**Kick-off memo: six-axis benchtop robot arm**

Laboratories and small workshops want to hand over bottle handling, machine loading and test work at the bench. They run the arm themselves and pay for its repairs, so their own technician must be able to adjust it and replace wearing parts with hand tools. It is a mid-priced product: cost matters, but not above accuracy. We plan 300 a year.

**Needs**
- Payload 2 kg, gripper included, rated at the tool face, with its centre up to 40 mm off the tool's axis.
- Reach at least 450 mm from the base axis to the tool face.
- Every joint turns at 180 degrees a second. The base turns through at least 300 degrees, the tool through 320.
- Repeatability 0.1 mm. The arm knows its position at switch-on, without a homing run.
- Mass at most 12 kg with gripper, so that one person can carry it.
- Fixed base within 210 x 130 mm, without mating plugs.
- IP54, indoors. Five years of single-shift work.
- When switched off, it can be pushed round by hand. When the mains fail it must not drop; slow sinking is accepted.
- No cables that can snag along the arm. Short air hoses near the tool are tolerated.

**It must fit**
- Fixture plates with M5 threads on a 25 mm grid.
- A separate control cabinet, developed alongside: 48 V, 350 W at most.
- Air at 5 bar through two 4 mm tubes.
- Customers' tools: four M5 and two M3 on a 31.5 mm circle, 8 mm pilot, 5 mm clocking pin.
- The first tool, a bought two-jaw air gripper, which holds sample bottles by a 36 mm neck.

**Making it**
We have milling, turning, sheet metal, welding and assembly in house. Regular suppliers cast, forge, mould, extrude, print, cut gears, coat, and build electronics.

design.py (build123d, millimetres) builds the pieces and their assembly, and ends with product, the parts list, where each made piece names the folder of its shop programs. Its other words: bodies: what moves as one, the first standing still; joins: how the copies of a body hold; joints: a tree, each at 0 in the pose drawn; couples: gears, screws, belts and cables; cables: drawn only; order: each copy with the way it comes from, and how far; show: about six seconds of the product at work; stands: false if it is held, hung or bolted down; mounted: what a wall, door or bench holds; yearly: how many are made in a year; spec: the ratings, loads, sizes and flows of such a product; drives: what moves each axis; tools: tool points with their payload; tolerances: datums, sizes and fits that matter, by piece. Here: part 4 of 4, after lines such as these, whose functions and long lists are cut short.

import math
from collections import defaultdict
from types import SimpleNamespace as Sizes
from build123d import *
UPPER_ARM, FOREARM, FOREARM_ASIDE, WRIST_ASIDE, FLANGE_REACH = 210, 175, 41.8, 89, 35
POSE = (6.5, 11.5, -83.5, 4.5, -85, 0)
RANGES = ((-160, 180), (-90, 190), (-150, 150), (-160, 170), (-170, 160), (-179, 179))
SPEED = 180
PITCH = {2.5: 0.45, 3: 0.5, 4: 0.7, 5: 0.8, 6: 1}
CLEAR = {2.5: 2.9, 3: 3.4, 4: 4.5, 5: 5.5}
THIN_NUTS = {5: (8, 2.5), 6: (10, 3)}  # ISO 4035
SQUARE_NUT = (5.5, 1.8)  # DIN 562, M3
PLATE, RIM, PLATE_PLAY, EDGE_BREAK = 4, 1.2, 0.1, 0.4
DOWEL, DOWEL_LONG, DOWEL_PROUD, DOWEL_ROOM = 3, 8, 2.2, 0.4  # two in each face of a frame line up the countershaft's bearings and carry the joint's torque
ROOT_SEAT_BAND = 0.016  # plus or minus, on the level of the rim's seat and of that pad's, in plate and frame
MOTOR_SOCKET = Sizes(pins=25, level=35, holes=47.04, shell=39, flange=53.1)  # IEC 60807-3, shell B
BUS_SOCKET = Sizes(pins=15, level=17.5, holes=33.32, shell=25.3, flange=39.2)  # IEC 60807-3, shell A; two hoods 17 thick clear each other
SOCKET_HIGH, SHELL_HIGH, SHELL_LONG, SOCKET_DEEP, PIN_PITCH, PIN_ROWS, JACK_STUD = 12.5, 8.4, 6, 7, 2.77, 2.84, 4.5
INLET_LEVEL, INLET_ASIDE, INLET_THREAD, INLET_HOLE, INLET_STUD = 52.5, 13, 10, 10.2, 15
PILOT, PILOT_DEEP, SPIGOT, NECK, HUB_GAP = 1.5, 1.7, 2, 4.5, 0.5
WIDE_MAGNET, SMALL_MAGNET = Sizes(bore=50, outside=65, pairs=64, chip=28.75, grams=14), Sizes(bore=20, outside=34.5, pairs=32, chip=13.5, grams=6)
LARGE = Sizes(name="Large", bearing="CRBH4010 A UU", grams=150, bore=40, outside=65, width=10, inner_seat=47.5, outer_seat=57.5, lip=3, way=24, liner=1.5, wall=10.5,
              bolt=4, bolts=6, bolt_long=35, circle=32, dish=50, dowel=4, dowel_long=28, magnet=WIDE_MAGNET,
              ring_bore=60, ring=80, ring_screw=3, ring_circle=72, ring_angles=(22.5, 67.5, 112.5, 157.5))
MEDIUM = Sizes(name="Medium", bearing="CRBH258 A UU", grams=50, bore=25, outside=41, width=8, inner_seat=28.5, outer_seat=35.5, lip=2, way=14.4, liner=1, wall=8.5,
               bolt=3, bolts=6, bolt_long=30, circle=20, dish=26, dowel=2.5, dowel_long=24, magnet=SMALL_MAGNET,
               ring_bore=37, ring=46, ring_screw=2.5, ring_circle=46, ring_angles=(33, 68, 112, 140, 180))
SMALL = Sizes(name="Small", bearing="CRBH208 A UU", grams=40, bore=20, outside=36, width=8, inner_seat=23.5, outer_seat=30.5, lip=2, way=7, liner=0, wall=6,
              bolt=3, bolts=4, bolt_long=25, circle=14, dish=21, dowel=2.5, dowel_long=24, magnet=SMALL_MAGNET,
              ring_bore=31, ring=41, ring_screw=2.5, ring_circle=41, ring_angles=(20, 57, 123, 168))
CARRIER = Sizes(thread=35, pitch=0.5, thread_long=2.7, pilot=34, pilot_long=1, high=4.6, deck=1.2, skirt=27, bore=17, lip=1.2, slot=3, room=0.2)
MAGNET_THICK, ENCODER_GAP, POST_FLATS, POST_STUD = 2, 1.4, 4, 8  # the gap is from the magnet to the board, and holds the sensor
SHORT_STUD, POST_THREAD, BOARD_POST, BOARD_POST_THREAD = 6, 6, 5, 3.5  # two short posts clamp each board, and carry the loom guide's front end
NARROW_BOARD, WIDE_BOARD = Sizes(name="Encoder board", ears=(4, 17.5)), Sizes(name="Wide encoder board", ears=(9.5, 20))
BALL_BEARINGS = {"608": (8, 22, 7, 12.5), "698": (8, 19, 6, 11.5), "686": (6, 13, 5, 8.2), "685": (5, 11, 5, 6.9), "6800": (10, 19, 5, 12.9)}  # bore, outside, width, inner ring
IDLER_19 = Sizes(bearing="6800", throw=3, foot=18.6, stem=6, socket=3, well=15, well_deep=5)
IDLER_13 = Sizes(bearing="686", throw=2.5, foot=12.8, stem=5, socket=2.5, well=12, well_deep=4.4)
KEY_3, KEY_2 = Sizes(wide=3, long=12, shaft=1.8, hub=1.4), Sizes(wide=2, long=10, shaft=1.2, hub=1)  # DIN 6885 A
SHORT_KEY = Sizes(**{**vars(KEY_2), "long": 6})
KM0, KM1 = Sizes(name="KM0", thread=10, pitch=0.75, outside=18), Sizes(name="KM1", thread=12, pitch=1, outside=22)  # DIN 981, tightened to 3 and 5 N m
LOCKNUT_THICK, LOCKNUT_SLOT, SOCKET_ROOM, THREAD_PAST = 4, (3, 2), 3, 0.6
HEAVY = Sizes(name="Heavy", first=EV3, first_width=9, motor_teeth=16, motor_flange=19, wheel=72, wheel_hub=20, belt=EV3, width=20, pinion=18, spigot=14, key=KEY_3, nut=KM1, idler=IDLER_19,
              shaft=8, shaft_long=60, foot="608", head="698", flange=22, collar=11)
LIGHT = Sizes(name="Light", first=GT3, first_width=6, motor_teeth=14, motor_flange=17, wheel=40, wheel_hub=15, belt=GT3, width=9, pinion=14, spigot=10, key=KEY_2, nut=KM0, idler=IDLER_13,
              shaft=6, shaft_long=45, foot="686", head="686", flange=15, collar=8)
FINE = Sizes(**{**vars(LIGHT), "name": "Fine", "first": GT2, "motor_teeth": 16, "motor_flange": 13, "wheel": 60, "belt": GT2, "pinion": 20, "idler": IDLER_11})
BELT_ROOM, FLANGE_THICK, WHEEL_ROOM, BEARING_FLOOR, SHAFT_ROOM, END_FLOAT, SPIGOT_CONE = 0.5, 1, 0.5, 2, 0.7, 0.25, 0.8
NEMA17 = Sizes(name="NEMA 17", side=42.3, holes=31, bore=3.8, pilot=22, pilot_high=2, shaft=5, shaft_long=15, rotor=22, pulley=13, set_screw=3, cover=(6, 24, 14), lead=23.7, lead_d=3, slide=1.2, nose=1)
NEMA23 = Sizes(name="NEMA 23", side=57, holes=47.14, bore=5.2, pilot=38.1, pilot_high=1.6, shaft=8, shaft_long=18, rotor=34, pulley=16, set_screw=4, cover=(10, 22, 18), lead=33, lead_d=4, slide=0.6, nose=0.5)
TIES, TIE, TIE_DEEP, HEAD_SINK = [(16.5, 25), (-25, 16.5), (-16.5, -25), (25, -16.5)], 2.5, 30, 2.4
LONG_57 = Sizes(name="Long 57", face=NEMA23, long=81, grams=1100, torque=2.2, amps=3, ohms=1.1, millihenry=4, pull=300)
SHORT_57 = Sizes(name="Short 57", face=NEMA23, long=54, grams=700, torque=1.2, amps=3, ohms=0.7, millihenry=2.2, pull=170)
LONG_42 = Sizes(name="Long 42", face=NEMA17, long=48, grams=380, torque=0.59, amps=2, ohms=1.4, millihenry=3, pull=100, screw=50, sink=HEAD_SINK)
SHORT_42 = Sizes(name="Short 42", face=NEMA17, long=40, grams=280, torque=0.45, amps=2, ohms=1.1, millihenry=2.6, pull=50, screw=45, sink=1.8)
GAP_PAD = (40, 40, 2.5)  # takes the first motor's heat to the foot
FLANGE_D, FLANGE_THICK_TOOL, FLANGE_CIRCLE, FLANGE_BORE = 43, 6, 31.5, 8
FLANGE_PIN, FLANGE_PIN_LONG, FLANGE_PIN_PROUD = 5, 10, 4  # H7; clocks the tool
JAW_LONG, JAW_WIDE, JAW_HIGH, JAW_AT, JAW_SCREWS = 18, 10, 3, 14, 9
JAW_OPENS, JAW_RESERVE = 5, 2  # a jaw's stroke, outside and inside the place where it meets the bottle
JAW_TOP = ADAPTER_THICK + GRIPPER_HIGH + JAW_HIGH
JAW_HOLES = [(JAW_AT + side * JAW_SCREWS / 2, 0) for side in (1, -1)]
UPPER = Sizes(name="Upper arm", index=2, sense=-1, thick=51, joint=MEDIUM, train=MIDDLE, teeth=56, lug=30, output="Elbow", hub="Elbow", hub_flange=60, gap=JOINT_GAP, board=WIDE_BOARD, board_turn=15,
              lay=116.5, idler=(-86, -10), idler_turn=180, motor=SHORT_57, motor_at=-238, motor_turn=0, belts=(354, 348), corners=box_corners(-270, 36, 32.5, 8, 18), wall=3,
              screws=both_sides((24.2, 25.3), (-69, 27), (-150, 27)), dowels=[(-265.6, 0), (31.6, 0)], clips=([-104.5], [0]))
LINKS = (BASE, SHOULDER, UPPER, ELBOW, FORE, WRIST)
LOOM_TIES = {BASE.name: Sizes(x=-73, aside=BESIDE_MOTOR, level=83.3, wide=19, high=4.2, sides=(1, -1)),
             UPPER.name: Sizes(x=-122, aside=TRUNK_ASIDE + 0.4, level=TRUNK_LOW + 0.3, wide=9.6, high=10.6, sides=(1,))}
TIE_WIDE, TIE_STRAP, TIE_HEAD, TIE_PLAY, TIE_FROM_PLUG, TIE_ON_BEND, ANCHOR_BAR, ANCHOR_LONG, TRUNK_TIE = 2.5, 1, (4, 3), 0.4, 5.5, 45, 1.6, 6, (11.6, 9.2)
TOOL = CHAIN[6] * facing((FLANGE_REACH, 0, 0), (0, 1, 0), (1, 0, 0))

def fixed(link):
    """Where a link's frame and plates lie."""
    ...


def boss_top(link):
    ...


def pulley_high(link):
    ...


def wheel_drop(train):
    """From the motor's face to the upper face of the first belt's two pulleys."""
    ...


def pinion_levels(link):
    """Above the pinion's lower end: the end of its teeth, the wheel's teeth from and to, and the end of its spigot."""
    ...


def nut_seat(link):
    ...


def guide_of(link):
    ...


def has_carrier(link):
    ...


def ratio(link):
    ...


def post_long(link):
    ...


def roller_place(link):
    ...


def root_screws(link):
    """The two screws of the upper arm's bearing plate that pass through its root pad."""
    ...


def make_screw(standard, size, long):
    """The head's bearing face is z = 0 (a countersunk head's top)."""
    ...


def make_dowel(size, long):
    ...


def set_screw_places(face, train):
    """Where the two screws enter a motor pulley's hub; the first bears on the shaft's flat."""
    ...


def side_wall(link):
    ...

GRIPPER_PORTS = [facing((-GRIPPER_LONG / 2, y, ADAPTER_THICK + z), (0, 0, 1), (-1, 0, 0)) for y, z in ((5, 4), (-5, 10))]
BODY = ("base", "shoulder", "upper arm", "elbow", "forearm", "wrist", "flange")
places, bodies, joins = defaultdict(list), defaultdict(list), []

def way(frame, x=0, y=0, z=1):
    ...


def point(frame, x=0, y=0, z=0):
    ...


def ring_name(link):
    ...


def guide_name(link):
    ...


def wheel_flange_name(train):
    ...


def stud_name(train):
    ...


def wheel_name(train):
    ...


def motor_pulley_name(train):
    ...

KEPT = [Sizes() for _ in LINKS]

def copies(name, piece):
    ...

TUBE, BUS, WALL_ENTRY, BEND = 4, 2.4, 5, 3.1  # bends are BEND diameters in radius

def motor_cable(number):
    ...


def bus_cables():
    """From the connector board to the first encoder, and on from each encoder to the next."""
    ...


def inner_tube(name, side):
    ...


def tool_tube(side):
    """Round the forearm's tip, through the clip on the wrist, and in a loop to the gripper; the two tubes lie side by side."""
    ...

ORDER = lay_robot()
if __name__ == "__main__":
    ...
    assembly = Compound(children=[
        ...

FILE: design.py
        *copies("Dowel 3x8", make_dowel(DOWEL, DOWEL_LONG)),  # Dowel 3x8
        *copies("Dowel 4x28", make_dowel(4, 28)),  # Dowel 4x28
        *copies("Dowel 5x10", make_dowel(FLANGE_PIN, FLANGE_PIN_LONG)),  # Dowel 5x10
        *copies("Pan screw M2.5x25", make_screw("ISO7045", 2.5, 25)),  # Pan screw M2.5x25
        *copies("Motor screw M3x45", make_screw("DIN7985", 3, 45)),  # Motor screw M3x45
        *copies("Motor screw M3x50", make_screw("DIN7985", 3, 50)),  # Motor screw M3x50
        *copies("Pan screw M3x5", make_screw("ISO7045", 3, 5)),  # Pan screw M3x5
        *copies("Set screw M3x4", make_screw("ISO4026", 3, 4)),  # Set screw M3x4
        *copies("Set screw M4x4", make_screw("ISO4026", 4, 4)),  # Set screw M4x4
        *copies("Sunk screw M3x10", make_screw("ISO10642", 3, 10)),  # Sunk screw M3x10
        *copies("Sunk screw M3x16", make_screw("ISO10642", 3, 16)),  # Sunk screw M3x16
        *copies("Sunk screw M4x12", make_screw("ISO10642", 4, 12)),  # Sunk screw M4x12
        *copies("Sunk screw M4x16", make_screw("ISO10642", 4, 16)),  # Sunk screw M4x16
        *copies("Sunk screw M5x12", make_screw("ISO10642", 5, 12)),  # Sunk screw M5x12
    ])

AL, AL7, AL_SHEET, STEEL, STEEL_SHEET, HARD_PLATE = "aluminium 6061-T6", "aluminium 7075-T6", "aluminium 5052-H32", "steel C45", "steel DC01", "wear steel 450 HB"
ORANGE, BLACK, BRIGHT = "#e4643c paint", "black anodised", "aluminium"


def made(material, finish, *names):
    return {name: {"folder": name.lower().replace(" ", "_"), "material": material, "finish": finish} for name in names}


def thread(male, size, start, end, pitch=None):
    return {"male": male, "d": size, "pitch": pitch or PITCH.get(size, 1), "from": list(start), "to": list(end)}


def bought(name, finish, grams=None, threads=(), material=None):
    return {key: value for key, value in (("bought", name), ("finish", finish), ("grams", grams), ("threads", [thread(*each) for each in threads]), ("material", material)) if value}


def standoff(long, stud, deep):
    return bought(f"hexagon standoff M2.5 x {long}, male and female", "zinc steel", threads=[screwed(2.5, stud), (False, 2.5, (0, 0, long), (0, 0, long - deep))])


def screwed(size, long):
    return True, size, (0, 0, 0), (0, 0, -long)


def motor_pieces(motor):
    face, train = motor.face, HEAVY if motor.face is NEMA23 else LIGHT
    middle = wheel_drop(train) + BELT_ROOM + train.first_width / 2
    name = f"stepper motor {face.name} x {motor.long}, {motor.torque} N m, {motor.amps} A, {motor.ohms} ohm, {motor.millihenry} mH, 48 V" + ", with through holes" * (face is NEMA17)
    name += f", shaft and front bearing for a radial load of {motor.pull} N, {middle:g} mm from the face"
    threads = [(False, TIE, (x, y, motor.long - HEAD_SINK), (x, y, motor.long - TIE_DEEP)) for x, y in TIES if face is NEMA23]
    return {f"{motor.name} motor": bought(name, "#1c1c1e paint", round(0.75 * motor.grams), threads), f"{motor.name} rotor": bought(name, "steel", round(0.22 * motor.grams))}


SCREWS = {"Sunk screw": "ISO10642", "Cap screw": "ISO4762", "Button screw": "ISO7380", "Pan screw": "ISO7045", "Set screw": "ISO4026"}
GRIPPER = "pneumatic parallel gripper, two cylinders of bore 12, stroke 14, 48 N at 5 bar"
pieces = {
    **made(AL, ORANGE, "Base body", *[f"{link.name} frame" for link in LINKS[1:]]),
    **made(AL, BLACK, "Foot plate", "Top plate", *[f"{link.name} {kind} plate" for link in LINKS[1:] for kind in ("bearing", "motor")]),
    **made(AL, BRIGHT, "Motor deck", "Deck post", "Gripper adapter", "Magnet carrier", *[f"Belt flange {link.train.flange}" for link in LINKS]),
    **made(AL7, BRIGHT, *[f"{link.output} output pulley" for link in LINKS], *[f"{link.train.name} pinion" for link in LINKS], *[f"{link.hub} hub" for link in LINKS]),
    **{name: {**piece, "set": True} for name, piece in made(AL, BRIGHT, *[wheel_name(link.train) for link in LINKS]).items()},
    **made(STEEL_SHEET, "zinc steel", *[wheel_flange_name(link.train) for link in LINKS]),
    **made(AL_SHEET, BRIGHT, *[f"{link.name} guide lid" for link in LINKS[1:]]),
    **made(HARD_PLATE, "blackened steel", *map(ring_name, LINKS)),
    **made(STEEL, "blackened steel", "Tool flange", *[stud_name(link.train) for link in LINKS]),
    **made("acetal (POM)", "white plastic", "Large cable sleeve", "Medium cable sleeve"),
    **made("PA12", "white plastic", "Left finger", "Right finger", *map(guide_name, LINKS)),
    **made("PA12", "black plastic", *[f"{link.motor.name} lead guard" for link in LINKS[1:]]),
    **made("FR4", "green plastic", NARROW_BOARD.name, WIDE_BOARD.name, "Connector board"),
    **{name: bought(f"{standard} {name.split()[-1]}", "steel" if kind == "Pan screw" else "blackened steel") for name in places for kind, standard in SCREWS.items() if name.startswith(kind)},
    **{f"Motor screw M3x{motor.screw}": bought(f"long pan head screw DIN 7985, M3 x {motor.screw}", "zinc steel", threads=[screwed(3, motor.screw)]) for motor in (LONG_42, SHORT_42)},
    **{name: bought(f"ISO2338 {name.split()[-1]}", "steel") for name in places if name.startswith("Dowel")},
    **{name: bought(f"shaft {name.split()[-1]}, hardened and ground h6", "steel", material="bearing steel 100Cr6") for name in places if name.startswith("Countershaft")},
    **{f"Idler nut M{size}": bought(f"ISO4035 M{size}", "zinc steel") for size in THIN_NUTS},
    **{f"Well cap {idler.well}": bought(f"flush blanking cap for a {idler.well} mm hole", "black rubber", material="rubber NBR") for idler in (IDLER_19, IDLER_13)},
    **{f"Key {key.wide}x{key.long}": bought(f"parallel key DIN 6885 A {key.wide} x {key.wide} x {key.long}", "steel", material=STEEL) for key in (KEY_3, KEY_2, SHORT_KEY)},
    **{f"Locknut {nut.name}": bought(f"locknut DIN 981 {nut.name}, M{nut.thread}x{nut.pitch}", "steel", threads=[(False, nut.thread, (0, 0, 0), (0, 0, LOCKNUT_THICK), nut.pitch)]) for nut in (KM0, KM1)},
    **{f"Bearing {number} {ring} ring": bought(f"BEARING {number}", "steel") for number in BALL_BEARINGS for ring in ("outer", "inner")},
    **{f"{joint.name} roller bearing {ring} ring": bought(f"crossed roller bearing {joint.bearing} {joint.bore} x {joint.outside} x {joint.width}, sealed", "steel", round(share * joint.grams))
       for joint in (LARGE, MEDIUM, SMALL) for ring, share in (("outer", 0.56), ("inner", 0.44))},
    **{name: piece for motor in (LONG_57, SHORT_57, LONG_42, SHORT_42) for name, piece in motor_pieces(motor).items()},
    **{motor_pulley_name(train): bought(f"timing pulley {train.first.pitch}GT, {train.motor_teeth} teeth, bore {face.shaft}, one flange, free end chamfered", BRIGHT, material=AL,
                                        threads=[(False, face.set_screw, point(spot), point(spot, z=(face.shaft - face.pulley) / 2)) for spot in set_screw_places(face, train)])
       for face, train in ((NEMA23, HEAVY), (NEMA17, LIGHT), (NEMA17, FINE))},
    **{f"{link.name} {stage} belt": bought(f"timing belt {long}-{belt.name}-{wide}, glass cord", "black rubber", material="rubber CR") for link in LINKS
       for stage, long, belt, wide in zip(("first", "second"), link.belts, (link.train.first, link.train.belt), (link.train.first_width, link.train.width))},
    **{f"Ring magnet {ring.pairs}": bought(f"nonius encoder ring {ring.bore} x {ring.outside} x {MAGNET_THICK}, axial, {ring.pairs} and {ring.pairs - 1} pole pairs", "dark grey paint", ring.grams) for ring in (WIDE_MAGNET, SMALL_MAGNET)},
    **{f"Encoder post {long}": standoff(long, POST_STUD, POST_THREAD) for long in map(post_long, LINKS)},
    **{f"Guide post {guide.post}": standoff(guide.post, SHORT_STUD, POST_THREAD) for guide in map(guide_of, LINKS[1:])},
    "Board post": standoff(BOARD_POST, SHORT_STUD, BOARD_POST_THREAD),
    **{f"Grommet {face.lead_d}": bought(f"slit oval grommet for a {face.lead_d} mm cable", "black rubber", material="rubber NBR") for face in (NEMA17, NEMA23)},
    **{f"{name} loom tie": bought("cable tie 3.6 mm on an adhesive mount", "white plastic", material="PA6") for name in LOOM_TIES},
    **{f"D connector {socket.pins}": bought(f"D-sub connector, {socket.pins} pins, 5 A, for a board", "steel", grams, [(False, 3, (side * socket.holes / 2, 0, 0), (side * socket.holes / 2, 0, -SOCKET_DEEP)) for side in (1, -1)])
       for socket, grams in ((MOTOR_SOCKET, 12), (BUS_SOCKET, 8))},
    "Washer M3": bought("ISO7089 M3", "zinc steel"),
    "Jack screw": bought("D-sub jack screw M3", "steel", threads=[screwed(3, JACK_STUD)]),
    "Gap pad": bought("self-adhesive thermal gap pad {} x {} x {}, 3 W/(m K)".format(*GAP_PAD), "grey plastic", material="silicone"),
    "Motor plug": bought("keyed plug, 4 poles, 3 A", "black plastic", 1, material="PA6"),
    "Air inlet": bought("push-in bulkhead union, 4 mm tube, M10x1", "chrome", 14, [screwed(INLET_THREAD, INLET_STUD)]),
    "Inlet nut": bought("ISO4035 M10x1", "chrome"),
    "Air fitting": bought("push-in fitting, 4 mm tube, M5", "chrome", 6, [screwed(5, 3.5)]),
    **{name: bought(f"cable tie {TIE_WIDE} mm", "white plastic", material="PA6") for name in ("Cable tie", "Lead tie", "Trunk tie")},
    "Square nut M3": bought("square nut DIN 562, M3", "zinc steel", threads=[(False, 3, (0, 0, 0), (0, 0, SQUARE_NUT[1]))]),
    "Hose elbow": bought("hose elbow, 4 mm tube, M5", "brass", 3, [screwed(5, 3)]),
    "Tube clip": bought("P-clip 8 mm, nylon", "black plastic", 1, material="PA6"),
    "Gripper body": bought(GRIPPER, BRIGHT, 110, [(False, 5, point(port), point(port, z=-4.5)) for port in GRIPPER_PORTS]),
    "Gripper jaw": bought(GRIPPER, "steel", 14, [(False, 3, (x, y, JAW_TOP), (x, y, JAW_TOP - 6.5)) for x, y in JAW_HOLES]),
    "Bottle": {**bought("sample bottle, 90 ml", "clear", 14, material="PET"), "prop": True},
    "Grip pad": bought("self-adhesive rubber strip 10 x 2", "black rubber", material="rubber NBR"),
}
pieces["Magnet carrier"]["threads"] = [thread(True, CARRIER.thread, (0, 0, 0), (0, 0, -CARRIER.thread_long), CARRIER.pitch)]
for link in LINKS:
    nut, seat_top = link.train.nut, pulley_high(link) - MAGNET_THICK
    pieces[f"{link.train.name} pinion"]["threads"] = [thread(True, nut.thread, (0, 0, pinion_levels(link)[3]), (0, 0, nut_seat(link) - THREAD_PAST), nut.pitch)]
    if has_carrier(link):
        pieces[f"{link.output} output pulley"]["threads"] = [thread(False, CARRIER.thread, (0, 0, seat_top), (0, 0, seat_top - CARRIER.thread_long), CARRIER.pitch)]

joints, couples, drives = [], [], []
RATED_SHARE, PULL_OUT = 0.65, 0.8  # of a stepper's holding torque: what it gives all day, and at most while it turns
EFFICIENCY, BELT_PEAK, SHORT_WRAP = 0.9, 1.6, 0.8  # of two belts; of a belt's working pull: what it bears for a moment, and with five teeth in mesh
for link, kept, angle, (low, high) in zip(LINKS, KEPT, POSE, RANGES):
    axis, at = f"j{link.index + 1}", fixed(link)
    hinge = {"type": "hinge", "on": BODY[link.index], "axis": way(at, z=link.sense)}
    joints.append({**hinge, "name": axis, "moves": BODY[link.index + 1], "at": point(at, z=link.joint.lip + link.joint.width / 2), "range": [low - angle, high - angle]})
    for part, spot in (("countershaft", (-link.lay, 0, link.thick / 2)), ("rotor", (link.motor_at, 0, link.thick + link.motor.long / 2)), ("idler", (*roller_place(link), boss_top(link) + NECK + link.train.width / 2))):
        joints.append({**hinge, "name": f"{axis} {part}", "moves": f"{axis} {part}", "at": point(at, *spot)})
    couples += [{"follows": f"{axis} countershaft", "drive": axis, "between": kept.pinion + kept.output, "belt": kept.second[0]},
                {"follows": f"{axis} rotor", "drive": f"{axis} countershaft", "between": kept.motor_pulley + kept.wheel, "belt": kept.first[0]},
                {"follows": f"{axis} idler", "drive": axis, "between": kept.rollers[1:2] + kept.output, "belt": kept.second[0], "crossed": True}]
    train, gain = link.train, ratio(link) * EFFICIENCY
    by_motor = link.motor.torque * gain
    by_belts = min(train.belt.pull * train.width * link.teeth * train.belt.pitch, SHORT_WRAP * train.first.pull * train.first_width * train.motor_teeth * train.first.pitch * gain) / (2000 * math.pi)
    drives.append({"joint": axis, "by": kept.motor, "rated": round(min(RATED_SHARE * by_motor, by_belts), 1), "peak": round(min(PULL_OUT * by_motor, BELT_PEAK * by_belts), 1), "speed": SPEED,
                   "brake": False})
# The gripper's own rack keeps its jaws centred, and without a bottle each closes JAW_RESERVE further
for name, side, jaw in (("left", 1, "Gripper jaw-1"), ("right", -1, "Gripper jaw-2")):
    joints.append({"name": f"{name} jaw", "type": "slide", "on": "flange", "moves": f"{name} jaw", "at": point(TOOL, side * JAW_AT, 0, JAW_TOP - 8), "axis": way(TOOL, side, 0, 0), "range": [0, JAW_OPENS]})
    drives.append({"joint": f"{name} jaw", "by": ["Gripper body-1", jaw], "rated": 48, "peak": 48, "speed": 50})

# The control box (350 W, not drawn) holds the supply, the six drivers, the stop circuit and the braking circuit. Its rails:
#   48 V, 7 A: six stepper drivers, behind a diode and a hold-up bank of 100 mF, which gives 61 J from 46 down to 30 V; a chopper burns off what lifts the rail over 54 V.
#     The stop button, and a supervisor that sees the mains or the supply fail, have the drivers ramp to a standstill in 0.3 s (stop category 1).
#     From 180 degrees a second, stretched out with 2 kg, that takes 25 N m at j2 and about 50 J from the bank, which also feeds the controller.
#     Only then do relays part the motors from the drivers, on two channels, and close each winding over a bipolar capacitor (2200 uF for the 57 motors, 680 uF for the 42s).
#     It cancels the inductance, and from rest the drag rises past the weight of arm and load: j2 sinks at about 15 degrees a second, j3 at about 35.
#     The capacitors alone catch no arm that falls faster than about 35 degrees a second at j2, as after a driver's failure; unplugged, the arm needs a prop.
#     Driver 2, 1, 3 (3 A a phase) -> D connector 25, pins 1-4, 5-8, 9-12 -> headers J4, J3, J5 -> 4 x 0.34 mm2 -> the motors of j2, j1, j3. Pin 13 is the screen.
#     Driver 5, 6, 4 (2 A a phase) -> D connector 25, pins 14-17, 18-21, 22-25 -> headers J7, J8, J6 -> 4 x 0.25 mm2 -> the motors of j5, j6, j4.
#     Each driver's current is set so that its joint gives no more than the peak of "drives", which spares the belts.
#   5.1 V, 1 A, and an RS-485 pair: D connector 15 -> fuse F1 -> header J9 -> 4 x 0.08 mm2 -> the encoder board of j1, and on from board to board to j6 (75 mA each).
#     Pins 13 (plus), 9 and 10 (minus) feed this rail; pins 12 and 11 are its sense leads, by which the supply holds it within 1% at the connector.
#   Motor and bus leads have no jacket: each is four fine-stranded PTFE cores in a loose braid, which wind round each other and so take the twist in the hubs.
#   Air, 5 bar, from two valves outside: the inlets in the base -> 4 mm tubes through j1 to j4 -> the fittings on the forearm -> the gripper's two ports.
cables = [{"d": d, "finish": "black rubber", "through": through} for d, through in map(motor_cable, range(1, 7))]
cables += [{"d": BUS, "finish": "grey plastic", "through": through} for through in bus_cables()]
cables += [{"d": TUBE, "finish": "blue plastic", "through": inner_tube(name, side)} for name, side in (("air 1", 1), ("air 2", -1))]
cables += [{"d": TUBE, "finish": "black plastic", "through": tool_tube(side)} for side in (1, -1)]

air_ways = [{"of": "air", "bar": 5, "in": point(spot, z=6), "out": point(spot, z=2 - INLET_STUD), "bore": 2} for spot in places["Air inlet"]]
air_ways += [{"of": "air", "bar": 5, "in": point(elbow, 6, 0, 5), "out": point(fitting, z=6), "bore": 1.5} for elbow, fitting in zip(places["Hose elbow"], places["Air fitting"])]

# The upper arm's frame bears both on the plate's rim and on its root pad, so each piece has the two levels cut in one set-up, and the step between them gauged.
root_seats = [[-UPPER_ARM / 2, side_wall(UPPER) + 1, PLATE]] + [[x + CLEAR[3], y, LARGE.wall] for x, y in root_screws(UPPER)]
tolerances = {name: {"datums": seats[:1], "features": [{"at": spot, "place": ROOT_SEAT_BAND} for spot in seats]}
              for name, seats in (("Upper arm frame", root_seats), ("Upper arm bearing plate", root_seats[:2]))}

RAISED, STANDING = {"j2": 38, "j3": 8, "j4": -4.5, "j5": 21}, {"j2": 10, "j3": -10, "j5": 67}
SHOW = [(RAISED, 0.8), ({"j1": 90, "j6": 90}, 1), (STANDING, 0.7), ({"left jaw": JAW_OPENS, "right jaw": JAW_OPENS}, 0.3), ({"left jaw": 0, "right jaw": 0}, 0.3), (RAISED, 0.6),
        ({"j1": -85, "j2": 70, "j3": -25, "j4": 35, "j5": 40, "j6": -90}, 1.5), ({"j4": -35}, 0.6), (dict.fromkeys(("j1", "j2", "j3", "j4", "j5", "j6"), 0), 1.2)]

product = {
    "name": "Six-axis robot arm",
    "yearly": 300,
    "pieces": pieces,
    "bodies": dict(bodies),
    "joins": joins,
    "joints": joints,
    "couples": couples,
    "drives": drives,
    "tools": [{"on": "Tool flange-1", "at": point(TOOL), "payload_kg": 2}],
    "cables": cables,
    "tolerances": tolerances,
    "order": ORDER,
    "show": [{"move": move, "seconds": seconds} for move, seconds in SHOW],
    "stands": False,
    "mounted": ["Foot plate-1"],
    "spec": {"grams": 9500 + 300, "volts": 48, "watts": 350, "ip": 54, "flows": air_ways, "mates": [["Tool flange-1", f"PCD {FLANGE_CIRCLE}"]]},
}
